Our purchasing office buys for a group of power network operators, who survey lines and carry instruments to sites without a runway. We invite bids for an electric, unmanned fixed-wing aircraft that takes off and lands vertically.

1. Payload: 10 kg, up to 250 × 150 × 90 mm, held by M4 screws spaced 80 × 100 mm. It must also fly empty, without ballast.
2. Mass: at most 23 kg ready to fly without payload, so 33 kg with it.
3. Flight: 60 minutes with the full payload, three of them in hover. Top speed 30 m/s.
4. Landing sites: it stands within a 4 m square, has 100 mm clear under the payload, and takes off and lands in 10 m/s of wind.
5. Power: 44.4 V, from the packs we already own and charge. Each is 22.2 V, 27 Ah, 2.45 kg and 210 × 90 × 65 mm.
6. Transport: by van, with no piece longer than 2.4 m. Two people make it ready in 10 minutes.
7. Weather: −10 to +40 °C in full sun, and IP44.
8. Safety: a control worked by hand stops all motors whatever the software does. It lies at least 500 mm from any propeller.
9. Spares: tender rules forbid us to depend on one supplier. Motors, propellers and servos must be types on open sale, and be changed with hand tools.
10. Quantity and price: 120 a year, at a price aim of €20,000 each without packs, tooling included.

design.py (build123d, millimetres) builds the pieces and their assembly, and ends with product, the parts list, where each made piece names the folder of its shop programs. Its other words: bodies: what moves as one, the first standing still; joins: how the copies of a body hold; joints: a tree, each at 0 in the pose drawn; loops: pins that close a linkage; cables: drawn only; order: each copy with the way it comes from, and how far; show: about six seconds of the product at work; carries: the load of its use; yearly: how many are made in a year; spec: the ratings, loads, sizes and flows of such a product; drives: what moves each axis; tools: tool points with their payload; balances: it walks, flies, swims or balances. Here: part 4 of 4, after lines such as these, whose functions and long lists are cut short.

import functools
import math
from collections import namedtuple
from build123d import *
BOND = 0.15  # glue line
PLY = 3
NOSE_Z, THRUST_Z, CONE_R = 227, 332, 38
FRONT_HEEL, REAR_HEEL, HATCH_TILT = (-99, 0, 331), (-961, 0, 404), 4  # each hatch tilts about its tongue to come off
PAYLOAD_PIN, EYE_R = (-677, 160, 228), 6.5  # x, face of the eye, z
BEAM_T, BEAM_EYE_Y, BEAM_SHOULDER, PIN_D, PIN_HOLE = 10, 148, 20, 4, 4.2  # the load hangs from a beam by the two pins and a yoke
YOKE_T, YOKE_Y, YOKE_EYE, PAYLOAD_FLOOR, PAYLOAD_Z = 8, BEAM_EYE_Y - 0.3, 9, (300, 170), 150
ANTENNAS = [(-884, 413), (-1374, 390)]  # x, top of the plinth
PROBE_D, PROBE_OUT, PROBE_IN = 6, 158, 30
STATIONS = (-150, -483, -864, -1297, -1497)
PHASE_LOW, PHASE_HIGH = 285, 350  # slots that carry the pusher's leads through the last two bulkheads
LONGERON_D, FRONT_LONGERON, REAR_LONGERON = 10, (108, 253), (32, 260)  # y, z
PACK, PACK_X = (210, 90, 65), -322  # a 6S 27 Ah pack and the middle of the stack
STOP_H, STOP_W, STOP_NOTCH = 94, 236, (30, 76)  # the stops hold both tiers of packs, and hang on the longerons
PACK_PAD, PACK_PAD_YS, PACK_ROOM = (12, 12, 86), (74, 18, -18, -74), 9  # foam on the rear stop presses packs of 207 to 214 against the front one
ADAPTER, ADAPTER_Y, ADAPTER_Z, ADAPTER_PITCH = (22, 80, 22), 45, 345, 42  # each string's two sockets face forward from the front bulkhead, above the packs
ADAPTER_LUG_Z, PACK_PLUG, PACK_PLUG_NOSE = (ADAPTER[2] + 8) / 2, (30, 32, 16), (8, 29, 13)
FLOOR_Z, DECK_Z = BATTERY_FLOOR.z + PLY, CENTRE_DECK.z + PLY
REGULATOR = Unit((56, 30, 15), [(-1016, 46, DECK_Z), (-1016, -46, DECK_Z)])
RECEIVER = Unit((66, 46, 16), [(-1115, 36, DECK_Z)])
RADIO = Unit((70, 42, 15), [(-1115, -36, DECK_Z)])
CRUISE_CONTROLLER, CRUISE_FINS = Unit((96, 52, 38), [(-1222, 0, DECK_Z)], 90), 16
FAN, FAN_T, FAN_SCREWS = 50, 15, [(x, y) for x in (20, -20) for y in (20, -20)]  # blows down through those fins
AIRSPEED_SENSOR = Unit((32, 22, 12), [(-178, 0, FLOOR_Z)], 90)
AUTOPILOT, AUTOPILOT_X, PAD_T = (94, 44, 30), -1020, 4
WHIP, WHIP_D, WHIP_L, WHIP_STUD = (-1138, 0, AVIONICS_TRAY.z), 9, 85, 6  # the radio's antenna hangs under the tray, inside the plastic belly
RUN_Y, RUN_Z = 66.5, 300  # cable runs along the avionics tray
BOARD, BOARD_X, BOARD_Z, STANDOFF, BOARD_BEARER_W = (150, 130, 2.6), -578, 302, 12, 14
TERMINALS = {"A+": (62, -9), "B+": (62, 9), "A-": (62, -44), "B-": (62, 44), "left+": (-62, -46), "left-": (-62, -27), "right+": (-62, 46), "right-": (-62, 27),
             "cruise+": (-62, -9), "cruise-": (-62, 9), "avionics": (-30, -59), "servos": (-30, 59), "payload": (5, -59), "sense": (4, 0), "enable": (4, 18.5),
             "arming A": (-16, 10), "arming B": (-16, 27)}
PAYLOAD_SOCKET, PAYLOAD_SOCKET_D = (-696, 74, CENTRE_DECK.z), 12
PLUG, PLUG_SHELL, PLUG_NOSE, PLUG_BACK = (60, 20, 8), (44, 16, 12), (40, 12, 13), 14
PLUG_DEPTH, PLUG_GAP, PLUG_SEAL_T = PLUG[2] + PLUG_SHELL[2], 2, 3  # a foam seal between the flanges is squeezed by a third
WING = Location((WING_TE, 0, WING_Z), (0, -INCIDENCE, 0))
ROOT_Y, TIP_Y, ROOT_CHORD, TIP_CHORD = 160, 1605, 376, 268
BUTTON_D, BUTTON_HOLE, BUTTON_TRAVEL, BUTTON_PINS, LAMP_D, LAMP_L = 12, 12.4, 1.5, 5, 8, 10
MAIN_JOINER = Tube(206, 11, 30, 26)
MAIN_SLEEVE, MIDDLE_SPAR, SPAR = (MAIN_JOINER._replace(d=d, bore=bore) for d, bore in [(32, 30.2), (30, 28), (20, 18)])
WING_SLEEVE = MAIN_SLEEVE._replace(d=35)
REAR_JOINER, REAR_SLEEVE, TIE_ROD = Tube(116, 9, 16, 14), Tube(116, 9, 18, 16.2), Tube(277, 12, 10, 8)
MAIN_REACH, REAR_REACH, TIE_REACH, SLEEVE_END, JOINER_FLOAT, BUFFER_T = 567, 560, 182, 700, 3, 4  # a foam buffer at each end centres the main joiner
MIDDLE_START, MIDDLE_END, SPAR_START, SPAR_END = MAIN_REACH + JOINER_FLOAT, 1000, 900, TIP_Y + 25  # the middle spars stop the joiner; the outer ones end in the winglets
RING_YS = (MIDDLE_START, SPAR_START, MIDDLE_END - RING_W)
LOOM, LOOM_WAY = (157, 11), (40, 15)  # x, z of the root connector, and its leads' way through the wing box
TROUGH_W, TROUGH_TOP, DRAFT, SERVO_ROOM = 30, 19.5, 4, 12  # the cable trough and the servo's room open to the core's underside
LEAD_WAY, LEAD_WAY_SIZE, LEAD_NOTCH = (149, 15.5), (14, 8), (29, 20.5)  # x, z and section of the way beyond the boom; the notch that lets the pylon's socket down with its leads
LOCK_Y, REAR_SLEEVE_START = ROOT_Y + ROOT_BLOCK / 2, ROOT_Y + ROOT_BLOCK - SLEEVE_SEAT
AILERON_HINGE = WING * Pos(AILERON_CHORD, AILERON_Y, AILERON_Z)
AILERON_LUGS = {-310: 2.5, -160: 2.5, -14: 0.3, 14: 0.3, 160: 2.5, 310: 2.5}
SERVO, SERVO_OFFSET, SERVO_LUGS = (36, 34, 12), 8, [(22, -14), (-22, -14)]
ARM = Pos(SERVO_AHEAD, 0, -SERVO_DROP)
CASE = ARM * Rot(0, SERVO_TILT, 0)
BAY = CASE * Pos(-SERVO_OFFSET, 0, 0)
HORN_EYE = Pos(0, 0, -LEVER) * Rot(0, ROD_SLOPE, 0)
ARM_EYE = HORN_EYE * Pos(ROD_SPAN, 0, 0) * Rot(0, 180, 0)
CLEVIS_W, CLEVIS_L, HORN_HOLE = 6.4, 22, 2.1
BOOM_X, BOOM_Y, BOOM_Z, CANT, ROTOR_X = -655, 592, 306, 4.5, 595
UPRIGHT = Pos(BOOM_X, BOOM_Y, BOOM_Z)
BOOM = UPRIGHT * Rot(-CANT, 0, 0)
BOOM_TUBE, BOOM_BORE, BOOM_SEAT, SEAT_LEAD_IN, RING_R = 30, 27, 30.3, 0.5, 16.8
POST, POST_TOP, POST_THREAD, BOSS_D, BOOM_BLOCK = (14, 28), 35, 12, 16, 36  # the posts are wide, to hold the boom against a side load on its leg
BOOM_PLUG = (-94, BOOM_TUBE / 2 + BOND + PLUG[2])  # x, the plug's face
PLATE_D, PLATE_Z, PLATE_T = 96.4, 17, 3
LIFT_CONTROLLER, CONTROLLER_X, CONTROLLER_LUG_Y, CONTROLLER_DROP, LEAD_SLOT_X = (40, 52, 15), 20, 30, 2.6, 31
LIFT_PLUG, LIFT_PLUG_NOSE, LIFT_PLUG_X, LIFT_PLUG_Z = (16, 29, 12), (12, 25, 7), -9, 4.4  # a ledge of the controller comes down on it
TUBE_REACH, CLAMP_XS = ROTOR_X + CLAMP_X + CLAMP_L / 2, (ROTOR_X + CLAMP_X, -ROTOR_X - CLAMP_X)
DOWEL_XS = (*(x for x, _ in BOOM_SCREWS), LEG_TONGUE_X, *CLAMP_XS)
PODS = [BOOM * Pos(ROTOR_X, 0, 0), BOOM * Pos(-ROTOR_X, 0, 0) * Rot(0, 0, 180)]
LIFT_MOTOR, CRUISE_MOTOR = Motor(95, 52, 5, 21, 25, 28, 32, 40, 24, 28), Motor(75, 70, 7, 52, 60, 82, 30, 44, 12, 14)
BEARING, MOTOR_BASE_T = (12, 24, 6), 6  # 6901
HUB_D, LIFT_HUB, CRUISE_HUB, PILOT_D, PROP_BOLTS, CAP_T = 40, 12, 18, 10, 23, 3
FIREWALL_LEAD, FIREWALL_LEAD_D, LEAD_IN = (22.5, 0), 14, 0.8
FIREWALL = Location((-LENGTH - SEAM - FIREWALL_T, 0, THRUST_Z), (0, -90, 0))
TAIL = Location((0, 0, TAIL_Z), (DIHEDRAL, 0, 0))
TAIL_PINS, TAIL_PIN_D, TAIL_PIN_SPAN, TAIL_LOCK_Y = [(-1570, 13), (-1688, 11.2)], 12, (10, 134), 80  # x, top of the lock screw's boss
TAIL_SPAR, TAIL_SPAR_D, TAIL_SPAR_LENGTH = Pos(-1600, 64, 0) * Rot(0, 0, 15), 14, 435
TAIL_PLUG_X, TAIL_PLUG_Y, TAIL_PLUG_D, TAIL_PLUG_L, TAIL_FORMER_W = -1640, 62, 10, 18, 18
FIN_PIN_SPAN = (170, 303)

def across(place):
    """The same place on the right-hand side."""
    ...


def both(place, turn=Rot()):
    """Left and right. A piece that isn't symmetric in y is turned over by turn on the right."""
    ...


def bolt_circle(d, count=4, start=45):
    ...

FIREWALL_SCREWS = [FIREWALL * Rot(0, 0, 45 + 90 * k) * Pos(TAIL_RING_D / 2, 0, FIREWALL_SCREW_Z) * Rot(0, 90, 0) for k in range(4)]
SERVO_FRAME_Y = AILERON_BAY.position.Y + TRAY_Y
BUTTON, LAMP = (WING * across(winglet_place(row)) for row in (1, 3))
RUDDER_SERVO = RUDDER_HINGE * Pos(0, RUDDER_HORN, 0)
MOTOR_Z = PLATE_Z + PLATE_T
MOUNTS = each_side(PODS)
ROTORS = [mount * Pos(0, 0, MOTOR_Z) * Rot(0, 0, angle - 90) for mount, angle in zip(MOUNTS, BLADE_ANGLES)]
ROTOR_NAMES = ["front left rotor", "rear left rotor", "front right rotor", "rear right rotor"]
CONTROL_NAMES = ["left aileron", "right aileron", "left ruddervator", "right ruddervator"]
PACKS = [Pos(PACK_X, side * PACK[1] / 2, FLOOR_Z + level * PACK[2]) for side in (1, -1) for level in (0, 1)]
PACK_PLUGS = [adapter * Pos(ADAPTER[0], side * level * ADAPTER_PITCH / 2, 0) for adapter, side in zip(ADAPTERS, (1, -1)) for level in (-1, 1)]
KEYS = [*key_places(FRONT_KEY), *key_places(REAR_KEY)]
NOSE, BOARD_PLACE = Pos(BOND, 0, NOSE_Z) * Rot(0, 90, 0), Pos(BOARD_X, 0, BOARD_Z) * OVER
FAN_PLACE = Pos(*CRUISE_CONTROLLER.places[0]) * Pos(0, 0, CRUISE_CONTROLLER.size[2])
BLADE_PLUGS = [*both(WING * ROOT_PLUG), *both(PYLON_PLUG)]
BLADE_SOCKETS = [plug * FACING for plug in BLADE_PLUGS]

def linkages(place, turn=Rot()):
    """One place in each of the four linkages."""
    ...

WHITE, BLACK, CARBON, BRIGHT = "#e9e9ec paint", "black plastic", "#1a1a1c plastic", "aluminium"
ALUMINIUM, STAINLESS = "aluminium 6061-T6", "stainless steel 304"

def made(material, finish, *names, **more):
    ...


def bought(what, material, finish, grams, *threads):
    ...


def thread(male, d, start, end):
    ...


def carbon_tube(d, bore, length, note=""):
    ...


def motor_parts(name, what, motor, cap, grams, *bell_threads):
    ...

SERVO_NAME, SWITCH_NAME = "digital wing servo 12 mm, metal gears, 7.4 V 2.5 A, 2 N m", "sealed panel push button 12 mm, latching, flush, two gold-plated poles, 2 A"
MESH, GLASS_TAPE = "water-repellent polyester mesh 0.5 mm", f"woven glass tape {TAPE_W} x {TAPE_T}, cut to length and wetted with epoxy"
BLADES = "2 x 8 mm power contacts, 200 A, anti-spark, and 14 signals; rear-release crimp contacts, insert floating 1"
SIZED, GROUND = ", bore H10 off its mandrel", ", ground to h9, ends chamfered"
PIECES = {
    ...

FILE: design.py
    **made("plywood", "birch", "Nose bulkhead", "Front bulkhead", "Middle bulkhead", "Rear bulkhead", "Cone bulkhead", "Battery floor", "Centre deck", "Avionics tray",
           "Front hatch bow", "Rear hatch bow", "Front hatch keel", "Rear hatch keel", "Payload floor", "Front payload former", "Rear payload former", "Floor bearer", "Battery stop", "Wing box side",
           "Board bearer", "Aileron rib", "Outer rib", "Rear web", "Boom former",
           "Front hatch fore bow", "Rear hatch fore bow", "Front hatch aft bow", "Rear hatch aft bow", "Front hatch rail", "Rear hatch rail"),
    **made(ALUMINIUM, BRIGHT, "Tie rod", "Probe bush", "Spar ring", "Boom collar", "Leg collar", "Motor clamp", "Motor plate", "Hinge lug", "Payload beam", "Payload yoke", "Tail ring"),
    **made("aluminium 7075-T6", BRIGHT, "Tail pin"),
    **made(ALUMINIUM, "black anodised aluminium", "Firewall", "Propeller cap", "Horn"),
    **made(STAINLESS, "stainless steel", "Aileron hinge wire", "Ruddervator hinge wire"),
    **made("rubber EPDM", "#b4b4b6 rubber", "Foot pad"),
    **made("foam", "dark grey foam", "Autopilot pad", "Connector seal", "Joiner buffer", "Battery pad"),
    **made("FR4", "green", "Power board"),
    **made("PA12", "#55575b plastic", "Left payload sill", "Right payload sill"),
    **made("plywood", "birch", "Tray bearer"),
    "Front longeron": carbon_tube(LONGERON_D, 8, STATIONS[0] - STATIONS[2] + PLY),
    "Rear longeron": carbon_tube(LONGERON_D, 8, STATIONS[2] - STATIONS[4] + PLY),
    "Main fuselage sleeve": carbon_tube(*MAIN_SLEEVE[2:], 2 * ROOT_Y, SIZED),
    "Rear fuselage sleeve": carbon_tube(*REAR_SLEEVE[2:], 2 * ROOT_Y, SIZED),
    "Main joiner": carbon_tube(*MAIN_JOINER[2:], 2 * MAIN_REACH, GROUND),
    "Rear joiner": carbon_tube(*REAR_JOINER[2:], 2 * REAR_REACH, f"{GROUND}, cross-drilled"),
    "Main wing sleeve": carbon_tube(*WING_SLEEVE[2:], SLEEVE_END - ROOT_Y, f"{SIZED}, a third of its plies lengthwise and the rest at 45 degrees"),
    "Rear wing sleeve": carbon_tube(*REAR_SLEEVE[2:], BOOM_Y + BOOM_BLOCK / 2 - REAR_SLEEVE_START, SIZED),
    "Middle spar": carbon_tube(*MIDDLE_SPAR[2:], MIDDLE_END - MIDDLE_START),
    "Outer spar": carbon_tube(*SPAR[2:], SPAR_END - SPAR_START),
    "Tail spar": carbon_tube(TAIL_SPAR_D, TAIL_SPAR_D - 2, TAIL_SPAR_LENGTH),
    "Fin spar": carbon_tube(TAIL_PIN_D, 10, FIN_PIN_SPAN[1] - FIN_PIN_SPAN[0]),
    "Boom tube": carbon_tube(BOOM_TUBE, BOOM_BORE, 2 * TUBE_REACH, ", slotted and cross-drilled"),
    **{f"{side} wing core": bought("two-part rigid polyurethane resin, poured and risen to 32 kg/m3", "rigid polyurethane", "#e6dcae plastic", 320) for side in ("Left", "Right")},
    **{f"{where} tape": bought(GLASS_TAPE, "fabric", "#dfe6d6 fabric", grams) for where, grams in {
        "Nose spine": 1, "Middle spine": 3, "Cone spine": 3.5, "Front belly": 3.5, "Rear belly": 3, "Cone belly": 3.5, "Cone joint": 4, "Left nose": 9, "Right nose": 9, "Boom": 18}.items()},
    **motor_parts("Lift motor", "brushless outrunner motor 8413, 150 KV, 44.4 V 75 A peak", LIFT_MOTOR, BRIGHT, (55, 235, 110, 70),
                  *(thread(False, 3, (x, y, LIFT_MOTOR.seat), (x, y, LIFT_MOTOR.seat - 6.5)) for x, y in bolt_circle(PROP_BOLTS))),
    **motor_parts("Cruise motor", "brushless outrunner motor 6440, 150 KV, 44.4 V 70 A peak", CRUISE_MOTOR, "#1c1c1e paint", (70, 330, 170, 110),
                  thread(True, 10, (0, 0, CRUISE_MOTOR.seat + CRUISE_HUB + 15), (0, 0, CRUISE_MOTOR.seat + CRUISE_HUB - 2))),
    "Clockwise propeller": bought("carbon propeller 26 x 8.5 inch, clockwise", "carbon fibre", CARBON, 70),
    "Anticlockwise propeller": bought("carbon propeller 26 x 8.5 inch, anticlockwise", "carbon fibre", CARBON, 70),
    "Pusher propeller": bought("carbon propeller 23 x 12 inch", "carbon fibre", CARBON, 95),
    "Lift controller": bought("potted brushless speed controller 12S 80 A, its current limit set to 75 A, with finned heat sink, sealed 40 mm fan and enable input", "aluminium", "#2a2a2e paint", 105),
    "Lift plug": bought("keyed, sealed right-angle plug for blind mating, 2 x 90 A and 3 signals, rear-release crimp contacts", "PA6", BLACK, 9),
    "Cruise controller": bought("brushless speed controller 12S 120 A, its current limit set to 70 A, with finned heat sink, fan outlet and enable input", "aluminium", "#2a2a2e paint", 205,
                                *(thread(False, 4, (x, y, CRUISE_CONTROLLER.size[2]), (x, y, CRUISE_CONTROLLER.size[2] - 9)) for x, y in FAN_SCREWS)),
    "Cooling fan": bought("speed controller's heat-sink fan, 50 mm, 12 V 1.5 W", "PBT-GF30", BLACK, 31),
    "Regulator": bought("step-down regulator 60 V in, 5 to 8.4 V 10 A out", "aluminium", "#27408b paint", 40),
    "Satellite receiver": bought("RTK satellite receiver for two antennas, 5 V 2 W", "aluminium", BRIGHT, 55),
    "Radio": bought("control and telemetry radio 5 V 2 W", "aluminium", "#2a2a2e paint", 50),
    "Arming switch": bought(SWITCH_NAME, STAINLESS, "stainless steel", 5, thread(True, BUTTON_D, (0, 0, 0), (0, 0, -12))),
    "Arming button": bought(SWITCH_NAME, STAINLESS, "stainless steel", 0.8),
    "Switch nut": bought("panel nut M12 x 0.75, 14 across flats", "brass", "nickel", 1.1, thread(False, BUTTON_D, (0, 0, 0), (0, 0, 3))),
    "Arming lamp": bought("sealed panel lamp 8 mm, two red LEDs 5 V 10 mA behind a clear lens", "PC", "clear", 1.5),
    "Radio antenna": bought("stud-mount stub antenna 868 to 915 MHz with coaxial tail", "ASA", BLACK, 12, thread(True, WHIP_STUD, (0, 0, 11), (0, 0, 0))),
    "Payload socket": bought("keyed round panel socket 12 mm, 2 x 5 A and 4 signals", "PBT-GF30", BLACK, 5),
    "Payload nut": bought("flanged bonding nut M4", "brass", "brass", 1.4, thread(False, 4, (0, 0, 1.5), (0, 0, 0.2 - PLY))),
    "Deck nut": bought("flanged bonding nut M3", "brass", "brass", 0.6, thread(False, 3, (0, 0, 1), (0, 0, 0.2 - PLY))),
    "Cable saddle": bought("self-adhesive standoff cable saddle 12 x 6", "PA6", "#e9e9ec plastic", 1),
    "Lead grommet": bought("push-in silicone grommet for a 14 mm hole, bore 11", "silicone", "black rubber", 0.4),
    "Firewall plug": bought("push-in silicone blanking plug for a 22 mm hole", "silicone", "black rubber", 2),
    "Inlet screen": bought(f"{MESH}, disc 18", "fabric", "black fabric", 0.1),
    **{f"{side} vent screen": bought(f"{MESH}, cut to size", "fabric", "black fabric", 0.5) for side in ("Left", "Right")},
    "Airspeed sensor": bought("differential pressure airspeed sensor 5 V", "ABS", BLACK, 10),
    "Autopilot": bought("autopilot with inertial sensors and barometer, 5 V 3 W", "aluminium", "#d9701a paint", 75),
    "Antenna": bought("satellite antenna 64 mm with SMA stub", "ASA", BLACK, 35),
    "Pitot probe": bought("pitot-static probe 6 x 188", "aluminium", BRIGHT, 12),
    "Battery": bought("lithium-ion battery pack 6S 22.2 V 27 Ah with protection, thermistor, lifting strap and 8 AWG leads", "lithium-ion cells", "#2f4f8f plastic", 2450),
    "Battery plug": bought("two-pole anti-spark plug, 8 mm contacts, 110 A, 200 A peak", "PA6", BLACK, 22),
    "Series adapter": bought("panel-mount series adapter, two touch-proof sockets for 8 mm contacts, 110 A, 200 A peak, with 6 AWG tails", "PA6", BLACK, 48),
    "Battery strap": bought("hook-and-loop strap 25 mm", "fabric", "black fabric", 14),
    "Blade plug": bought(f"blade connector plug, {BLADES}", "PBT-GF30", BLACK, 34),
    "Blade socket": bought(f"touch-proof blade connector socket, {BLADES}", "PBT-GF30", BLACK, 30),
    "Tail plug": bought("keyed round plug 10 mm, 3 x 5 A", "PBT-GF30", BLACK, 2),
    "Tail socket": bought("keyed round socket 10 mm, 3 x 5 A", "PBT-GF30", BLACK, 2),
    "Servo case": bought(SERVO_NAME, "aluminium", "#8c1c1c paint", 34),
    "Servo arm": bought(SERVO_NAME, "aluminium", "#1c1c1e paint", 4),
    "Clevis": bought("model clevis M3 with M2 pin screw", "aluminium", "#1c1c1e paint", 1.7, thread(False, 3, (CLEVIS_L, 0, 0), (12, 0, 0)), thread(False, 2, (0, -1.1, 0), (0, -CLEVIS_W / 2, 0))),
    **{f"{end} hatch seal": bought("self-adhesive soft EPDM foam tape 5 x 6, 25 kPa at a third, cut to length", "foam", "dark grey foam", 5) for end in ("Front", "Rear")},
    **{f"{side} duct": bought("EPDM elbow hose, 12 bore, cut to length", "rubber EPDM", "black rubber", 8) for side in ("Left", "Right")},
    "Key boss": bought("nylon spacer 10 x 4.3 x 8", "PA6", "#e9e9ec plastic", 0.6),
    "Hatch key": bought("spade-head thumb screw M4 x 16 with nylon patch", "stainless steel", "stainless steel", 4, thread(True, 4, (0, 0, 0), (0, 0, -16))),
    "Payload pin": bought("knurled thumb screw M4 x 20 with nylon patch", "stainless steel", "blackened steel", 7, thread(True, PIN_D, (0, 0, 0), (0, 0, -20))),
    "Front boom screw": bought("knurled thumb screw M5 x 50 with nylon patch", "stainless steel", "#77777a paint", 24, thread(True, 5, (0, 0, -30), (0, 0, -50))),
    "Rear boom screw": bought("knurled thumb screw M5 x 30 with nylon patch", "stainless steel", "#77777a paint", 21, thread(True, 5, (0, 0, -10), (0, 0, -30))),
    "Standoff": bought("hexagon standoff M3 x 12, tapped through", "brass", "brass", 2, thread(False, 3, (0, 0, 0), (0, 0, STANDOFF))),
    # Screws in metal threads are set with medium threadlocker. Those that come out in the field or lie by polycarbonate, which it would crack, have a nylon patch instead.
    **{name: {"bought": size} for size, names in {
        "ISO7380 M3x6": ["Firewall screw", "Unit screw", "Board screw", "Cover screw", "Adapter screw"], "ISO7380 M3x8": ["Standoff screw"], "ISO4762 M3x12": ["Clamp screw"], "ISO7380 M3x20": ["Tail lock screw"],
        "ISO7380 M4x8": ["Lift motor screw"], "ISO4762 M2x10": ["Clevis screw"], "ISO4762 M3x8": ["Controller screw"], "ISO4762 M3x20": ["Propeller screw"],
        "ISO4762 M4x8": ["Cruise motor screw"], "ISO4762 M4x30": ["Rear lock screw"], "ISO4762 M4x40": ["Front lock screw"], "TAPPING 2.2x6.5": ["Servo screw", "Tray screw", "Keeper screw", "Connector screw"],
        "INSERT M4x6": ["Key insert", "Lock insert"], "ROD M3x40": ["Pushrod"], "ISO7089 M10": ["Propeller washer"], "ISO7380 M4x20": ["Fan screw"], "ISO2338 3x6": ["Dowel"], "ISO4032 M6": ["Antenna nut"],
        "ISO7040 M10": ["Propeller nut"], "ISO10511 M2": ["Clevis nut"], "ISO4032 M3": ["Pushrod nut"]}.items() for name in names},
}
for screw_name in ("Firewall screw", "Tail lock screw", "Propeller screw", "Rear lock screw", "Front lock screw", "Propeller washer", "Propeller nut"):
    PIECES[screw_name]["finish"] = "blackened steel"
PIECES["Tail pin"]["threads"] = [thread(False, 3, (0, TAIL_LOCK_Y, 6), (0, TAIL_LOCK_Y, -6))]
PIECES["Payload yoke"]["threads"] = [thread(False, PIN_D, (0, side * YOKE_Y, PAYLOAD_PIN[2]), (0, side * (YOKE_Y - YOKE_EYE), PAYLOAD_PIN[2])) for side in (1, -1)]
PIECES["Boom collar"]["threads"] = [thread(False, 5, (0, 0, BOOM_SEAT / 2 + POST_THREAD), (0, 0, BOOM_TUBE / 2))]


# ---------------------------------------------------------------- joints, joins and order of assembly

def point(place, x=0.0, y=0.0, z=0.0):
    return [round(v, 3) for v in (place * Pos(x, y, z)).position]


def way(place, x, y, z):
    return [round(v, 6) for v in (place * Pos(x, y, z)).position - place.position]


def named(piece, *numbers):
    return [f"{piece}-{n}" for n in numbers or (1,)]


def share(piece, each, n):
    """The nth set of each copies."""
    return named(piece, *range(each * (n - 1) + 1, each * n + 1))


def lift_propeller_name(n):
    return ["Clockwise propeller-1", "Anticlockwise propeller-1", "Anticlockwise propeller-2", "Clockwise propeller-2"][n - 1]


def hinge(name, on, place, axis, **more):
    return {"name": name, "type": "hinge", "on": on, "moves": name, "at": point(place), "axis": way(place, *axis), **more}


BODIES, JOINTS, LOOPS, DRIVES, JOINS, ORDER = {"frame": []}, [], [], [], [], []
X, Y, Z, BACK, RIGHT, BELOW = (1, 0, 0), (0, 1, 0), (0, 0, 1), (-1, 0, 0), (0, -1, 0), (0, 0, -1)


def join(how, first, *others):
    JOINS.extend([first, other, how] for other in others)


def put(what, source=None, travel=0, place=Location()):
    step = {"put": [what] if isinstance(what, str) else what}
    return {**step, "from": way(place, *source), "travel": travel} if source else step


def group(name, *steps):
    return {"group": name, "steps": list(steps)}


def motor_copies(name, n):
    return [f"{name} base-{n}", f"{name} stator-{n}", *share(f"{name} bearing", 2, n), f"{name} magnets-{n}", f"{name} bell-{n}"]


# 5400 rpm is what a lift motor gives under load on spent packs (39.6 V): 119 N a rotor, 1.3 times the weight as built with 10 kg aboard.
# On full packs its controller holds it to 75 A, 4.8 N m.
for n, (name, rotor) in enumerate(zip(ROTOR_NAMES, ROTORS), 1):
    BODIES[name] = [f"Lift motor magnets-{n}", f"Lift motor bell-{n}", lift_propeller_name(n), f"Propeller cap-{n}", *share("Propeller screw", 4, n)]
    JOINTS.append(hinge(name, "frame", rotor, Z))
    DRIVES.append({"joint": name, "by": [f"Lift motor stator-{n}", f"Lift motor magnets-{n}"], "rated": 3, "peak": 4.8, "speed": 32400})
# At 150 KV the pusher takes 54 to 65 A at full throttle on 44.4 V, and gives 31 to 45 N at 30 m/s. On full packs it would take 82 A; its controller holds it to 70 A, 4.5 N m.
BODIES["pusher"] = ["Cruise motor magnets-1", "Cruise motor bell-1", "Pusher propeller-1", "Propeller washer-1", "Propeller nut-1"]
JOINTS.append(hinge("pusher", "frame", FIREWALL, Z))
DRIVES.append({"joint": "pusher", "by": ["Cruise motor stator-1", "Cruise motor magnets-1"], "rated": 3, "peak": 4.5, "speed": 39000})
BODIES["arming button"] = ["Arming button-1"]
JOINTS.append({**hinge("arming button", "frame", BUTTON, BELOW, range=[0, BUTTON_TRAVEL]), "type": "slide"})
FLAPS = [*([f"Aileron left half-{n}", f"Aileron right half-{n}"] for n in (1, 2)), *(named("Ruddervator", n) for n in (1, 2))]
THROWS = (20, 20, 25, 25)
for n, (name, flap, throw, line, arm, arm_eye, horn_eye) in enumerate(zip(CONTROL_NAMES, FLAPS, THROWS, *map(linkages, (Location(), ARM, ARM_EYE, HORN_EYE))), 1):
    BODIES[name], BODIES[f"{name} servo"] = [*flap, f"Horn-{n}"], [f"Servo arm-{n}"]
    BODIES[f"{name} rod"] = [f"Pushrod-{n}", *(copy for piece in ("Clevis", "Clevis screw", "Clevis nut", "Pushrod nut") for copy in named(piece, n, n + 4))]
    JOINTS += [hinge(f"{name} servo", "frame", arm, Y, range=[-throw, throw]), hinge(f"{name} rod", f"{name} servo", arm_eye, Y, range=[-throw, throw]),
               hinge(name, "frame", line, Y, range=[-throw, throw])]
    LOOPS.append({"between": [f"{name} rod", name], "at": point(horn_eye), "axis": way(horn_eye, *Y)})
    DRIVES.append({"joint": f"{name} servo", "by": [f"Servo case-{n}", f"Servo arm-{n}"], "rated": 0.7, "peak": 2, "speed": 430})
    join("glue", f"Horn-{n}", *flap)
    join("glue", *flap)


def connector_steps(piece, n):
    """A half of a blade connector goes in with its leads on, which are drawn ahead of it by a cord, and is screwed down. A socket then gets its seal."""
    halves, first = (BLADE_PLUGS, 0) if piece == "Blade plug" else (BLADE_SOCKETS, len(BLADE_PLUGS))
    steps = [(f"{piece}-{n}", 40), (share("Connector screw", 2, first + n), 30), *[(f"Connector seal-{n}", 20)] * bool(first)]
    return [put(what, Z, travel, halves[n - 1]) for what, travel in steps]


def servo_steps(n, wire):
    """Fitting servo n, hanging its flap on the hinge wire, and linking the two."""
    line, bay, link, name = linkages(Location())[n - 1], linkages(BAY)[n - 1], linkages(HORN_EYE)[n - 1], CONTROL_NAMES[n - 1]
    (out, inward), (flap, *second) = (Y, RIGHT) if n % 2 else (RIGHT, Y), FLAPS[n - 1]
    return [group(f"{name} servo", put(f"Servo tray-{n}"), put([f"Servo case-{n}", f"Servo arm-{n}"], Z, 50, bay), put(named("Servo screw", n, n + 4), Z, 20, bay)),
            put(f"@{name} servo", BELOW, 50, bay), put(named("Tray screw", n, n + 4, n + 8, n + 12), BELOW, 30, bay),
            group(name, put(flap), *(put(half, RIGHT, 20, line) for half in second), put(f"Horn-{n}", BELOW, 30, line)), put(f"@{name}", BACK, 90, line), wire(line, out),
            group(f"{name} rod", put(f"Pushrod-{n}"), put(f"Pushrod nut-{n}", BACK, 20, link), put(f"Pushrod nut-{n + 4}", X, 20, link),
                  put(f"Clevis-{n}", BACK, 20, link), put(f"Clevis-{n + 4}", X, 20, link)),
            put(f"@{name} rod", BELOW, 40, line), put(named("Clevis screw", n, n + 4), out, 20, line), put(named("Clevis nut", n, n + 4), inward, 10, line)]


# Fuselage. All is bonded with a gap-filling epoxy; the skins are joined by the tape that laps their seams. Sleeves, pins, collars and cradles
# set with the part that mates with them in place, which takes up the tolerances between them.
HALVES, CONE_HALVES = ["Left fuselage half-1", "Right fuselage half-1"], ["Left cone half-1", "Right cone half-1"]
BODY_TAPES = [f"{where} tape-1" for where in ("Nose spine", "Middle spine", "Front belly", "Rear belly")]
CONE_TAPES = ["Cone spine tape-1", "Cone belly tape-1"]
BULKHEAD_COPIES = [f"{name} bulkhead-1" for name in ("Nose", "Front", "Middle", "Rear", "Cone")]
for bay_deck, ahead, behind in zip(("Battery floor-1", "Centre deck-1", "Avionics tray-1"), BULKHEAD_COPIES, BULKHEAD_COPIES[1:]):
    join("glue", bay_deck, ahead, behind)
for n, (half, cone, side) in enumerate(zip(HALVES, CONE_HALVES, ("Left", "Right")), 1):
    join("glue", half, *BULKHEAD_COPIES[:3], *BODY_TAPES, "Cone joint tape-1", "Front hatch frame-1", "Rear hatch frame-1", "Front plinth-1", "Spine boss-1", "Nose block-1",
         f"{side} root fairing-1", f"{side} duct-1", f"{side} payload sill-1")
    join("glue", cone, "Cone bulkhead-1", *CONE_TAPES, "Cone joint tape-1", "Front tail former-1", "Rear tail former-1", "Tail ring-1", "Ventral fin-1", "Rear plinth-1", f"{side} vent screen-1")
    join("glue", f"Floor bearer-{n}", "Battery floor-1", *BULKHEAD_COPIES[:2])
    join("glue", f"Tray bearer-{n}", "Avionics tray-1", *BULKHEAD_COPIES[2:4])
    join("glue", f"Battery stop-{n}", "Battery floor-1", *named("Front longeron", 1, 2))
    join("glue", f"Board bearer-{n}", *named("Wing box side", 1, 2))
    join("glue", f"Wing box side-{n}", "Centre deck-1", *BULKHEAD_COPIES[1:3], "Main fuselage sleeve-1", "Rear fuselage sleeve-1", "Tie rod-1")
    join("glue", f"Front longeron-{n}", *BULKHEAD_COPIES[:3])
    join("glue", f"Rear longeron-{n}", *BULKHEAD_COPIES[2:])
    join("glue", f"{side} root fairing-1", "Main fuselage sleeve-1", "Rear fuselage sleeve-1", "Tie rod-1")
    join("glue", f"{side} duct-1", "Avionics tray-1")
    join("glue", "Front tail former-1", f"Tail pin-{n}")
    join("glue", "Rear tail former-1", f"Tail pin-{n + 2}", f"Tail plug-{n}")
    join("press", "Front hatch frame-1", f"Key insert-{n}")  # the knurled inserts are melted in
    join("press", "Rear hatch frame-1", f"Key insert-{n + 2}")
    join("tie", f"Battery strap-{n}", "Battery floor-1", *named("Battery", 2, 4))  # the strap closes on itself by hook and loop
join("glue", "Rear bulkhead-1", "Cone joint tape-1")
for n, end in enumerate(("Front", "Rear"), 1):
    bows, hatch_rails = [f"{end} hatch {bow}-1" for bow in ("fore bow", "bow", "aft bow")], named(f"{end} hatch rail", 1, 2)
    join("glue", f"{end} hatch-1", *bows, *hatch_rails, f"{end} hatch keel-1", f"{end} hatch seal-1", *share("Key boss", 2, n))
    join("glue", f"{end} hatch keel-1", *bows[:2])
PAYLOAD_FRAMES = ["Payload yoke-1", "Front payload former-1", "Rear payload former-1"]
join("glue", "Payload compartment-1", *PAYLOAD_FRAMES)
join("glue", "Payload floor-1", *PAYLOAD_FRAMES, *share("Payload nut", 8, 1))
join("glue", "Centre deck-1", "Payload socket-1", *share("Deck nut", 4, 4))
join("glue", "Front bulkhead-1", *share("Deck nut", 4, 5))
join("glue", "Battery stop-2", *share("Battery pad", len(PACK_PAD_YS), 1))
join("glue", "Right winglet-1", "Switch nut-1", "Arming lamp-1")
join("glue", "Payload beam-1", "Centre deck-1", *named("Front longeron", 1, 2))
join("glue", "Fin spar-1", "Rear tail former-1", "Ventral fin-1")
join("glue", "Ventral fin-1", "Foot pad-3")
join("glue", "Front plinth-1", "Antenna-1")
join("glue", "Rear plinth-1", "Antenna-2")
join("glue", "Probe bush-1", "Nose block-1", "Pitot probe-1")
join("glue", "Autopilot pad-1", "Avionics tray-1", "Autopilot-1")
for n in range(1, 5):
    join("press", f"Series adapter-{(n + 1) // 2}", f"Battery plug-{n}")  # it holds by its sprung contacts, and is pulled by hand
    join("press", f"Lift controller-{n}", f"Lift plug-{n}")  # sprung contacts likewise; the cradle under the plug keeps it home
    join("glue", f"Blade socket-{n}", f"Connector seal-{n}")
for n in range(1, 13):
    join("glue", "Avionics tray-1" if n <= 10 else "Battery floor-1", f"Deck nut-{n}")
join("glue", "Avionics tray-1", *named("Cable saddle", 1, 2, 3), *named("Inlet screen", 1, 2))
join("press", "Firewall-1", "Lead grommet-1", "Firewall plug-1")
ORDER += [
    group("battery bay", put("Battery floor-1"), put([*named("Floor bearer", 1, 2), *share("Deck nut", 2, 6)], BELOW, 30), put(named("Battery stop", 1, 2), Z, 30),
          put(share("Battery pad", len(PACK_PAD_YS), 1), X, 30)),
    group("avionics bay", put("Avionics tray-1"), put(named("Tray bearer", 1, 2), BELOW, 30), put(["Left duct-1", "Right duct-1", *share("Deck nut", 10, 1)], BELOW, 30),
          put([*named("Cable saddle", 1, 2, 3), *named("Inlet screen", 1, 2)], Z, 30), put("Radio antenna-1", BELOW, 30), put("Antenna nut-1", Z, 20)),
    *[group(f"{end.lower()} frame", put(f"{end} hatch frame-1"), *(put(f"Key insert-{k}", Z, 20, KEYS[k - 1]) for k in keys))
      for end, keys in [("Front", (1, 2)), ("Rear", (3, 4))]],
    group("left shell", put(HALVES[0]), put(BODY_TAPES, RIGHT, 40), put("Left payload sill-1", RIGHT, 180)), group("right shell", put(HALVES[1]), put("Right payload sill-1", Y, 180)),
    group("left cone", put(CONE_HALVES[0]), put([*CONE_TAPES, "Left vent screen-1"], RIGHT, 80)), group("right cone", put(CONE_HALVES[1]), put("Right vent screen-1", Y, 80)),
    group("cruise drive", put("Firewall-1"), put(["Lead grommet-1", "Firewall plug-1"], X, 30), put(motor_copies("Cruise motor", 1), BACK, 30),
          put(share("Cruise motor screw", 4, 1), X, 40)),
    put("Centre deck-1"), put(share("Deck nut", 4, 4), Z, 20), put("Payload socket-1", BELOW, 30), put(named("Wing box side", 1, 2), Z, 60),
    put(named("Board bearer", 1, 2), Y, 210), put(share("Standoff", 4, 1), BELOW, 20), put(share("Standoff screw", 4, 1), Z, 20),
    group("socket wall", put("Front bulkhead-1"), put(share("Deck nut", 4, 5), BACK, 20)), put("@socket wall", X, 30), put("Middle bulkhead-1", BACK, 30), put("@battery bay", X, 30), put("Nose bulkhead-1", X, 30),
    put("@avionics bay", BACK, 30), put("Rear bulkhead-1", BACK, 30), put("Cone joint tape-1", BACK, 30),
    put("Payload beam-1", BELOW, 60), put(named("Front longeron", 1, 2), X, 740), put(named("Rear longeron", 1, 2), BACK, 660), put("Cone bulkhead-1", BACK, 30),
    put("@left shell", Y, 200), put("@front frame", RIGHT, 330), put("@rear frame", RIGHT, 330), put("Nose block-1", RIGHT, 150), put("@right shell", RIGHT, 200),
    put("@left cone", Y, 130), put(["Front tail former-1", "Rear tail former-1"], RIGHT, 150), put("@right cone", RIGHT, 130), put("Tail ring-1", BACK, 40),
    put("Left root fairing-1", Y, 90), put("Right root fairing-1", RIGHT, 90), put(["Main fuselage sleeve-1", "Rear fuselage sleeve-1", "Tie rod-1"], Y, 360),
    *connector_steps("Blade socket", 1), *connector_steps("Blade socket", 2),
    {"put": named("Series adapter", 1, 2), "path": [[60, 0, 0], [0, 0, 100]]}, put(share("Adapter screw", 4, 1), X, 30),
    put("Power board-1", BELOW, 200), put(share("Board screw", 4, 1), BELOW, 200),
    {"put": ["Board cover-1"], "path": [[0, 0, -20], [-20, 0, 0], [0, 0, -150]]}, put(share("Cover screw", 4, 1), BELOW, 30),
    put([*named("Regulator", 1, 2), "Satellite receiver-1", "Radio-1", "Autopilot pad-1", "Airspeed sensor-1"], Z, 180), put("Autopilot-1", Z, 180),
    {"put": ["Cruise controller-1"], "path": [[0, 0, 35], [30, 0, 0], [0, 0, 120]]}, put(share("Unit screw", 12, 1), Z, 30),
    put("Cooling fan-1", Z, 110), put(share("Fan screw", 4, 1), Z, 30),
    put("Fin spar-1", BELOW, 140), put("Ventral fin-1", BELOW, 160), put("Foot pad-3", BELOW, 20), put(["Front plinth-1", "Rear plinth-1", "Spine boss-1"], Z, 30), put(named("Antenna", 1, 2), Z, 40),
    put("Probe bush-1", X, 30), put("Pitot probe-1", X, 50), put("@cruise drive", BACK, 40),
    *[put(f"Firewall screw-{n}", Z, 20, place) for n, place in enumerate(FIREWALL_SCREWS, 1)], put(["Main joiner-1", "Rear joiner-1"], Y, 850)]

# Wings, booms and tail panels
ORDER.append(group("arming winglet", put("Right winglet-1"), {"put": ["Switch nut-1"], "path": [way(BUTTON, 0, 0, -4), [0, 80, 0]]},
                   put(["Arming switch-1", "Arming button-1"], Z, 40, BUTTON), put("Arming lamp-1", Z, 30, LAMP)))
for n, (side, out, inward, wing_frame, boom_frame, tail_frame) in enumerate([("Left", Y, RIGHT, WING, BOOM, TAIL), ("Right", RIGHT, Y, WING, across(BOOM), across(TAIL))], 1):
    ribs, core, nose_tape = [f"Aileron rib-{n}", f"Outer rib-{n}"], f"{side} wing core-1", f"{side} nose tape-1"
    root, saddle, servo_frame, winglet, web = f"Root block-{n}", f"{side} boom block-1", f"Servo frame-{n}", f"{side} winglet-1", f"Rear web-{n}"
    skins, rings, lugs = [f"{side} upper wing skin-1", f"{side} lower wing skin-1"], share("Spar ring", len(RING_YS), n), share("Hinge lug", len(AILERON_LUGS), n)
    for skin in skins:
        join("glue", skin, root, saddle, *ribs, web, winglet, nose_tape, core)
    join("glue", skins[1], skins[0], servo_frame)
    join("glue", f"Main wing sleeve-{n}", root, saddle, f"Middle spar-{n}", core)
    join("glue", f"Rear wing sleeve-{n}", root, saddle, core)
    join("glue", f"Middle spar-{n}", *rings, ribs[0], core)
    join("glue", f"Outer spar-{n}", *rings[1:], ribs[1], winglet, core)
    join("glue", rings[0], f"Joiner buffer-{n}")
    join("glue", web, *lugs, ribs[1])
    join("press", root, *share("Lock insert", 2, n))  # melted in
    ORDER += [
        group(f"{side} wing", put(root), put(share("Lock insert", 2, n), BELOW, 30, WING), put([f"Main wing sleeve-{n}", f"Rear wing sleeve-{n}"], out, 40), put(saddle, out, 200),
              group(f"{side} spar", put(f"Outer spar-{n}"), put(rings[2], inward, 120), put(rings[1], inward, 30), put(f"Middle spar-{n}", inward, 120),
                    put(rings[0], inward, 30), put(f"Joiner buffer-{n}", inward, 20)),
              put(f"@{side} spar", out, 150),
              put(ribs[0], out, 740), put(ribs[1], out, 60), group(f"{side} web", put(web), put(lugs, X, 30, WING)), put(f"@{side} web", BACK, 100, WING),
              group(f"{side} upper skin", put(skins[0]), put(nose_tape, BELOW, 50, WING)), put(f"@{side} upper skin", Z, 60, WING), {"put": [core], "in_place": "poured"},
              group(f"{side} lower skin", put(skins[1]), put(servo_frame, Z, 50, WING)), put(f"@{side} lower skin", BELOW, 60, WING),
              *connector_steps("Blade socket", n + 2), *connector_steps("Blade plug", n), put(winglet if n == 1 else "@arming winglet", out, 60),
              *servo_steps(n, lambda line, out: put(f"Aileron hinge wire-{n}", out, 760, line)), put(f"Keeper screw-{n}", BELOW, 20, WING)),
        put(f"@{side} wing", out, 520), put([f"Front lock screw-{n}", f"Rear lock screw-{n}"], Z, 60, WING)]

    spine, formers, collars, pylon = f"Boom tube-{n}", share("Boom former", 4, n), share("Boom collar", 2, n), f"{side} pylon-1"
    upper, lower, pods = f"Upper boom skin-{n}", f"Lower boom skin-{n}", (2 * n - 1, 2 * n)
    seated, dowels = [*collars, f"Leg collar-{n}", *named("Motor clamp", *pods)], share("Dowel", len(DOWEL_XS), n)
    join("glue", spine, *formers, *seated, *dowels, *named("Plug cradle", *pods), pylon)
    for collar, dowel in zip(seated, dowels):
        join("glue", collar, dowel)
    join("glue", upper, f"Boom tape-{n}", *formers, pylon)
    join("glue", lower, f"Boom tape-{n}", *formers, f"Leg-{n}")
    join("glue", pylon, *collars)
    join("glue", f"Leg-{n}", f"Leg collar-{n}", f"Foot pad-{n}")
    ORDER += [
        group(f"{side} boom", put(spine), put(collars[0], X, 580), put(collars[1], BACK, 430), put(f"Leg collar-{n}", X, 460), put(formers[1], X, 330), put(formers[0], X, 130),
              put(formers[2], BACK, 330), put(formers[3], BACK, 130), put(f"Motor clamp-{pods[0]}", X, 40), put(f"Motor clamp-{pods[1]}", BACK, 40), put(dowels, out, 20),
              put(f"Plug cradle-{pods[0]}", X, 20), put(f"Plug cradle-{pods[1]}", BACK, 20),
              group(f"{side} lower boom skin", put(lower), put(f"Boom tape-{n}", Z, 30, boom_frame)), put(f"@{side} lower boom skin", BELOW, 100, boom_frame),
              put(upper, Z, 80, boom_frame), put(pylon, Z, 50), *connector_steps("Blade plug", n + 2), put(f"Leg-{n}", BELOW, 90, boom_frame), put(f"Foot pad-{n}", BELOW, 20, boom_frame)),
        put(f"@{side} boom", BELOW, 80), put([f"Front boom screw-{n}", f"Rear boom screw-{n}"], Z, 70)]
    for k in pods:
        ORDER += [
            group(f"lift drive {k}", put(f"Motor plate-{k}"), put(motor_copies("Lift motor", k), Z, 30, boom_frame), put(share("Lift motor screw", 4, k), BELOW, 30, boom_frame),
                  put(f"Lift controller-{k}", BELOW, 30, boom_frame), put(share("Controller screw", 2, k), BELOW, 30, boom_frame)),
            {"put": [f"Lift plug-{k}"], "path": [way(MOUNTS[k - 1], 18, 0, 0), way(MOUNTS[k - 1], 0, 0, 40)]},
            put(f"@lift drive {k}", Z, 50, boom_frame), put(share("Clamp screw", 4, k), BELOW, 50, boom_frame),
            put(lift_propeller_name(k), Z, 40, boom_frame), put(f"Propeller cap-{k}", Z, 30, boom_frame), put(share("Propeller screw", 4, k), Z, 30, boom_frame)]

    panel = f"{side} tail panel-1"
    join("glue", panel, f"Tail spar-{n}", f"Tail socket-{n}")
    ORDER += [
        group(f"{side} tail", put(panel), put(f"Tail spar-{n}", inward, 460, both(TAIL * TAIL_SPAR)[n - 1]), put(f"Tail socket-{n}", inward, 50, tail_frame),
              *servo_steps(n + 2, lambda line, out: put(f"Ruddervator hinge wire-{n}", inward, 480, line))),
        put([*named("Tail pin", n, n + 2), f"Tail plug-{n}"], out, 80, tail_frame), put(f"@{side} tail", out, 110, tail_frame),
        put(named("Tail lock screw", n, n + 2), Z, 30, tail_frame)]

ORDER += [
    put("Pusher propeller-1", BACK, 50), put("Propeller washer-1", BACK, 30), put("Propeller nut-1", BACK, 30),
    *[put(f"Battery-{n}", Z, 260) for n in (1, 3, 2, 4)], {"put": named("Battery strap", 1, 2), "in_place": "tied"},
    {"put": share("Battery plug", 4, 1), "path": [[40, 0, 0], [0, 0, 90]]},
    group("payload bay", put("Payload compartment-1"), put(PAYLOAD_FRAMES, Z, 110),
          group("payload floor", put("Payload floor-1"), put(share("Payload nut", 8, 1), BELOW, 20)), put("@payload floor", Z, 90)),
    {"put": ["@payload bay"], "path": [[0, 0, -40], [0, 340, 0]]}, put("Payload pin-1", Y, 30), put("Payload pin-2", RIGHT, 30),
    *[group(f"{end} hatch", put(f"{end} hatch-1"), put([f"{end} hatch bow-1", f"{end} hatch aft bow-1", *share("Key boss", 2, n)], BELOW, 100), put(f"{end} hatch keel-1", BELOW, 100),
            put(f"{end} hatch fore bow-1", BELOW, 100), put(named(f"{end} hatch rail", 1, 2), BELOW, 100), put(f"{end} hatch seal-1", BELOW, 140))
      for n, end in enumerate(("Front", "Rear"), 1)],
    {"put": ["@Front hatch"], "turn": {"at": list(FRONT_HEEL), "axis": list(Y), "angle": HATCH_TILT}, "path": [[-6, 0, 3], [0, 0, 160]]},
    {"put": ["@Rear hatch"], "turn": {"at": list(REAR_HEEL), "axis": list(Y), "angle": HATCH_TILT}, "path": [[-6.5, 0, 0.5], [0, 0, 110]]},
    *[put(f"Hatch key-{n}", Z, 30, key) for n, key in enumerate(KEYS, 1)]]

# ---------------------------------------------------------------- wiring

# Traction rail, 44.4 V: four 6S packs, two in series and two strings in parallel. Each pack's own 8 AWG leads lie slack over the stack, to an anti-spark plug (the isolator)
#   in its string's series adapter; 6 AWG goes on to the power board, which measures volts and amps; 130 A in hover, 370 A for seconds with all five motors at their peak.
#   From it, for each wing, a 150 A fuse and 8 AWG through the 200 A root and pylon connectors, then 10 AWG in the boom and a plug to each 80 A lift controller, limited to 75 A,
#   which feeds its fan and three phases to its motor; and a 100 A fuse and 10 AWG to the cruise controller, limited to 70 A, which feeds its fan and the pusher motor likewise.
#   The pusher's phases end in bullet plugs, with 60 of slack so that the drive comes out; they are drawn straight
#   In wing and boom the leads are crimped in the pylon's connector and drawn in by a cord; their far contacts are clipped into the root or lift plug outside the structure,
#   and their 50 of slack is twisted back in. The thin leads beside them have as much, and are drawn straight
# Three 5 A fuses on the board, ahead of those, each able to break 1500 A, feed the two regulators and the payload socket, which has a data lead to the autopilot.
# Avionics rail, 5.3 V 3 A: left regulator to the autopilot, which feeds the receiver, the radio and the airspeed sensor. Receiver and radio have coaxial leads to their antennas.
# Servo rail, 7.4 V 10 A: right regulator, by 18 AWG, to the autopilot's output rail; the wing looms carry it to the aileron servos, two leads to the ruddervator servos.
# The motors are sensorless and have no brake. Each controller has a signal lead from the autopilot, with an enable core, which the arming button cuts whatever the software does;
#   in flight the radio's stop command stops them. Two channels feed that core, and either holds it up alone. Each has its own 5 V regulator, latched plug, three-core lead,
#   contacts at the right wing's root, pole of the button, LED in the lamp and diode; two leads on latched plugs take it from the board to the autopilot's output rail.
CABLES, CORE_D = [], 1.4
RED_LEAD, BLACK_LEAD, SIGNAL_LEAD, PHASE_LEAD, HOSE = "red rubber", "black rubber", "grey rubber", "#202060 rubber", "#e8e8e0 rubber"

def cable(d, finish, *corners, sides=(1,)):
    """Straight runs between corners, each corner rounded to a little over three diameters."""
    for side in sides:
        points = [Vector(x, side * y, z) for x, y, z in corners]
        ways = [(b - a).normalized() for a, b in zip(points, points[1:])]
        through = [(points[0], ways[0])]
        for corner, before, after in zip(points[1:], ways, ways[1:]):
            reach = 3.2 * d * math.tan(math.radians(before.get_angle(after)) / 2)
            through += [(corner - before * reach, before), (corner + after * reach, after)]
        through.append((points[-1], ways[-1]))
        CABLES.append({"d": d, "finish": finish, "through": [["frame", [round(v, 2) for v in at], [round(v, 4) for v in along]] for at, along in through]})


def ribbon(width, *corners, sides=(1,)):
    """Supply, return and signal cores side by side; width is the way from one to the next."""
    for k, finish in enumerate((RED_LEAD, BLACK_LEAD, SIGNAL_LEAD), -1):
        cable(CORE_D, finish, *(Vector(corner) + k * CORE_D * Vector(width) for corner in corners), sides=sides)


def twist(place, start, end, steps, radius, side):
    """The corners of one lead of a twisted pair along x of place, a quarter turn apart."""
    return [point(place * Pos(start + (end - start) * k / steps, 0, 0) * Rot(90 * k, 0, 0), 0, side * radius) for k in range(steps + 1)]


def terminal(name, drop=0, ahead=0):
    """A stud or socket of the power board, which points down."""
    return point(BOARD_PLACE, TERMINALS[name][0] + ahead, TERMINALS[name][1], BOARD[2] + drop)


def port(end, y, rise=0):
    """A socket at the autopilot's front (1) or rear (-1) end."""
    return (AUTOPILOT_X + end * (AUTOPILOT[0] / 2 - 12), y, DECK_Z + PAD_T + 12 + rise)


def lid(unit, x=0, y=0, rise=0):
    return (unit.places[0][0] + x, unit.places[0][1] + y, unit.places[0][2] + unit.size[2] + rise)


def run(place, *corners):
    return [point(place, *corner) for corner in corners]


BOTH, (LOOM_X, LOOM_Z) = (1, -1), LOOM
LUG = 9  # a lead's lug lies this far down its stud
pack_front, tails_x = PACK_X + PACK[0] / 2, STATIONS[1] + ADAPTER[0] / 2
for pack, plug, loop, over in zip(PACKS, PACK_PLUGS, (34, 25), (322, 336)):
    (_, y, z), (back, to_y, _) = point(pack, z=PACK[2] / 2), point(plug, PACK_PLUG[0])
    for finish, shift in [(RED_LEAD, -4), (BLACK_LEAD, 4)]:
        lane = to_y + shift
        cable(6.5, finish, (pack_front, y + shift, z), (pack_front + loop, y + shift, z), (pack_front + loop - 4, (y + to_y) / 2 + shift, over), (PACK_X + 20, lane, over),
              (back + 30, lane, ADAPTER_Z), (back, lane, ADAPTER_Z), sides=BOTH)
for name, finish, y in [("A+", RED_LEAD, ADAPTER_Y - ADAPTER_PITCH / 2), ("A-", BLACK_LEAD, ADAPTER_Y + ADAPTER_PITCH / 2)]:
    cable(8.5, finish, (tails_x, y, ADAPTER_Z - ADAPTER[2] / 2), (tails_x, y, terminal(name, LUG)[2]), terminal(name, LUG), sides=BOTH)
root_y, plug_y, socket_y = ROOT_Y - PLUG_GAP - PLUG_DEPTH, ROOT_Y + PLUG_BACK, BOOM_Y - PLUG_SHELL[1] / 2
for name, finish, shift in [("left+", RED_LEAD, 9), ("left-", BLACK_LEAD, -9)]:
    (_, y, z), (x, _, top) = terminal(name, LUG), point(WING, LOOM_X + shift, 0, LOOM_Z)
    cable(6.5, finish, terminal(name, LUG), (x, y, z), (x, y, top), (x, root_y, top), sides=BOTH)
cable(4, SIGNAL_LEAD, port(1, 16), port(1, 16, 28), (-820, 44, 317), *run(WING, (LOOM_X, 44, -14), (LOOM_X, 72, LOOM_Z), (LOOM_X, root_y, LOOM_Z)), sides=BOTH)
twist_z, over_socket = 6, TROUGH_TOP - 1.8
for finish, side in [(RED_LEAD, 1), (BLACK_LEAD, -1)]:
    turns = twist(WING * Pos(LOOM_X, 0, twist_z) * Rot(0, 0, 90), plug_y + 30, socket_y - 36, 16, 10.5, -side)
    cable(6.5, finish, point(WING, LOOM_X + 9 * side, plug_y, LOOM_Z - 2), *turns, point(WING, LOOM_X + 9 * side, socket_y, LOOM_Z + 1), sides=BOTH)
cable(3, SIGNAL_LEAD, *run(WING, (LOOM_X, plug_y, twist_z), (LOOM_X, socket_y - 30, twist_z), (LOOM_X, socket_y, LOOM_Z)), sides=BOTH)
lane = LEAD_WAY[0] - 3
ribbon(X, *run(WING, (lane, plug_y, over_socket), (lane, SERVO_FRAME_Y - 70, over_socket), (lane, SERVO_FRAME_Y - 26, 9)),
       *run(AILERON_HINGE * CASE, (-2, -31, 9), (-8, -28, SERVO[2] / 2)), sides=BOTH)
for end, pod in zip((1, -1), PODS):
    along, back = UPRIGHT * Pos(BOOM_PLUG[0], 0, 0) * Rot(0, 0, 90 - 90 * end), BOOM_PLUG[1] - PLUG_BACK
    reach = ROTOR_X - end * BOOM_PLUG[0]
    for finish, side in [(RED_LEAD, end), (BLACK_LEAD, -end)]:
        cable(5.5, finish, *run(along, (8, 3 * side, back), (8, 3 * side, -8.5), (50, 3 * side, -8.5)), *twist(along, 100, reach - 70, 16, 10.5, side),
              point(pod, LIFT_PLUG_X - LIFT_PLUG[0] / 2, 5 * side, LIFT_PLUG_Z - 6), sides=BOTH)
    cable(2, SIGNAL_LEAD, *run(along, (17, 0, back), (17, 0, 0)), point(pod, LIFT_PLUG_X - LIFT_PLUG[0] / 2, 0, 0), sides=BOTH)
    for y in (-6, 0, 6):
        cable(4, PHASE_LEAD, *run(pod, (LEAD_SLOT_X - 1, y, PLATE_Z - CONTROLLER_DROP), (LEAD_SLOT_X - 1, y, MOTOR_Z + MOTOR_BASE_T + 2)), sides=BOTH)
cruise_x, _, cruise_z = lid(CRUISE_CONTROLLER, rise=-CRUISE_FINS - 6)
front, rear = (cruise_x + end * CRUISE_CONTROLLER.size[1] / 2 for end in (1, -1))
for name, finish, y in [("cruise+", RED_LEAD, 3), ("cruise-", BLACK_LEAD, -3)]:
    cable(5.5, finish, terminal(name, LUG), terminal(name, LUG, -140 - 2 * y), (-845 - 2 * y, y - RUN_Y, RUN_Z), (-1110, y - RUN_Y, RUN_Z), (front + 18, 1.5 * y - 24, cruise_z), (front, 1.5 * y - 24, cruise_z))
cable(2, SIGNAL_LEAD, port(-1, 3), port(-1, 3, 22), (front + 26, 9, cruise_z), (front, 9, cruise_z))
for y, finish in [(18.7, RED_LEAD), (17.3, BLACK_LEAD)]:
    cable(CORE_D, finish, (front, y, cruise_z), (front + 6, y, cruise_z), *run(FAN_PLACE, (FAN / 2 + 7, y - 18, 1.2), (FAN / 2, y - 18, 1.2)))
for y, (up, aside) in zip((8.5, -8.5, 0), bolt_circle(5.8, 3, 120)):
    radius = FIREWALL_LEAD[0] + up
    cable(5, PHASE_LEAD, (rear, y, PHASE_LOW), (STATIONS[3] - 18, y, PHASE_LOW), (STATIONS[4] + 22, y, PHASE_HIGH), (-1720, y, PHASE_HIGH), (-1840, aside, THRUST_Z + radius),
          point(FIREWALL, radius, aside, MOTOR_BASE_T + 2))
ribbon(Y, port(-1, 16), port(-1, 16, PHASE_HIGH - port(-1, 16)[2]), (-1600, 16, PHASE_HIGH), *run(TAIL, (TAIL_PLUG_X, 24, 0), (TAIL_PLUG_X, TAIL_PLUG_Y - TAIL_PLUG_L, 0)), sides=BOTH)
ribbon(X, *run(TAIL, (TAIL_PLUG_X, TAIL_PLUG_Y + 13 + BOND, 0), (TAIL_PLUG_X, 95, 0), (-1655, 115, 0), (-1655, 146, 0)),
      *run(TAIL * RUDDER_SERVO * CASE, (8, -44, 8.5), (-2, -32, 8.5), (-8, -28, SERVO[2] / 2)), sides=BOTH)
cable(4, BLACK_LEAD, terminal("avionics"), terminal("avionics", 18), terminal("avionics", 18, -100), (-790, 54, 308), lid(REGULATOR, 14, 8, 14), lid(REGULATOR, 14, 8), sides=BOTH)
for y, finish in [(12, RED_LEAD), (9.5, BLACK_LEAD)]:
    cable(2.3, finish, lid(REGULATOR, 2 * y - 8, -8), lid(REGULATOR, 2 * y - 8, -8, 20), port(1, y, 19), port(1, y), sides=BOTH)
cable(3, SIGNAL_LEAD, terminal("sense"), terminal("sense", 21), terminal("sense", 21, -235), (-850, -3, 316), port(1, -3, 30), port(1, -3))
socket_x, socket_side, socket_top = *PAYLOAD_SOCKET[:2], PAYLOAD_SOCKET[2] + 13
cable(4, BLACK_LEAD, terminal("payload"), terminal("payload", 18), (-610, socket_side, 282), (socket_x + 36, socket_side, 298), (socket_x + 2, socket_side, 298), (socket_x + 2, socket_side, socket_top))
cable(2, SIGNAL_LEAD, (socket_x - 3, socket_side, socket_top), (socket_x - 3, socket_side, 306), (-800, 66, 318), (-870, 30, 340), port(-1, -3, 51), port(-1, -3))
over_stops = FLOOR_Z + STOP_H + 8
ribbon((1, 1, 0), lid(AIRSPEED_SENSOR, 0, 14), lid(AIRSPEED_SENSOR, 0, 14, 12), (-172, 70, 206), (-190, 96, over_stops - 6), (-205, 100, over_stops), (-445, 100, over_stops), (-475, 80, 296),
       (-560, 86, 306), (-740, 86, 310), (-800, RUN_Y, RUN_Z), (-910, RUN_Y, RUN_Z), (-930, RUN_Y, 320), port(1, 3, 38), port(1, 3))
ribbon(Y, lid(RECEIVER, 24), lid(RECEIVER, 24, rise=22), port(-1, 10, 22), port(-1, 10))
ribbon(Y, lid(RADIO, 24), lid(RADIO, 24, rise=23), port(-1, -10, 22), port(-1, -10))
cable(2, SIGNAL_LEAD, terminal("enable"), terminal("enable", 24.5), terminal("enable", 24.5, -235), (-850, -12, 316), port(1, 0, 35), port(1, 0))
for name, finish, side in [("arming A", SIGNAL_LEAD, -1), ("arming B", BLACK_LEAD, 1)]:
    x, lane, pin = LOOM_X + 1.4 * side, LEAD_WAY[0] + 2.4 + 1.3 * side, side * BUTTON_PINS / 2
    rise = point(WING, x, -80, LOOM_Z - 4.8)
    cable(2.5, finish, terminal(name), terminal(name, 21), terminal(name, 21, -96), (rise[0], rise[1], terminal(name, 21)[2]), rise, point(WING, x, -root_y, LOOM_Z - 4.8))
    cable(2.5, finish, *run(WING, (lane, -plug_y, over_socket), (lane, -TIP_Y, over_socket)), *run(BUTTON, (pin, -16, -21), (pin, -BUTTON_PINS / 2, -21)))
    cable(2, finish, *run(BUTTON, (pin, BUTTON_PINS / 2, -21), (pin, 14, -21)), *run(LAMP, (pin / 2, -16, -LAMP_L - 6), (pin / 2, 0, -LAMP_L - 7.5), (pin / 2, 0, -LAMP_L)))
cable(2, BLACK_LEAD, (*WHIP[:2], WHIP[2] + 11), (*WHIP[:2], WHIP[2] + 36), lid(RADIO, -24, rise=18), lid(RADIO, -24))
for (x, top), bend, at in zip(ANTENNAS, [(-960, 56, 345), (-1297, 28, 334)], (8, -16)):
    cable(3, BLACK_LEAD, (x, 0, top - 16), (x, 0, top - 38), bend, lid(RECEIVER, at, rise=40), lid(RECEIVER, at))
cable(3, HOSE, point(NOSE, 0, 1.5, -PROBE_IN), (-60, 5, NOSE_Z), lid(AIRSPEED_SENSOR, 9, 5, 32), lid(AIRSPEED_SENSOR, 9, 5), sides=BOTH)

product = {
    "name": "VTOL fixed-wing aircraft",
    "yearly": 120,
    "pieces": PIECES,
    "bodies": BODIES,
    "joins": JOINS,
    "joints": JOINTS,
    "loops": LOOPS,
    "drives": DRIVES,
    "tools": [{"on": "Payload floor-1", "at": [PAYLOAD_PIN[0], 0, 190], "payload_kg": 10}],
    "balances": True,
    "cables": CABLES,
    "order": ORDER,
    "show": [{"move": {"left aileron servo": 20, "right aileron servo": -20, "left ruddervator servo": 25, "right ruddervator servo": 25}, "seconds": 0.7},
             {"move": {"left aileron servo": -20, "right aileron servo": 20, "left ruddervator servo": -25, "right ruddervator servo": -25}, "seconds": 0.9},
             {"move": {"left aileron servo": 0, "right aileron servo": 0, "left ruddervator servo": 0, "right ruddervator servo": 0}, "seconds": 0.5},
             {"move": dict(zip(ROTOR_NAMES, (-1080, 1080, 1080, -1080))), "seconds": 1.6, "steady": True},
             {"move": {**dict(zip(ROTOR_NAMES, (-1800, 1800, 1800, -1800))), "pusher": 720}, "seconds": 1.2, "steady": True},
             {"move": {"pusher": 2160, "left aileron servo": 12, "right aileron servo": -12, "left ruddervator servo": 15, "right ruddervator servo": -15}, "seconds": 1.5, "steady": True}],
    "carries": [{"on": ["Payload floor-1"], "newtons": 100}],
    # IP44: hatches and blade connectors are sealed and the vents screened. Firewall and payload compartment have plain joints; what creeps in there
    # runs along the belly to the drain, under the floors that carry cells and boards
    "spec": {"grams": 23000, "size": [None, 3500, None], "volts": 44.4, "ip": 44,
             # Hinge moments at full throw and 30 m/s.
             "work": [{"drive": f"{name} servo", "by": "motor", "out": name, "travel": 2 * throw, "newtons": moment, "rated": 700}
                      for name, throw, moment in zip(CONTROL_NAMES, THROWS, (300, 300, 190, 190))]},
}
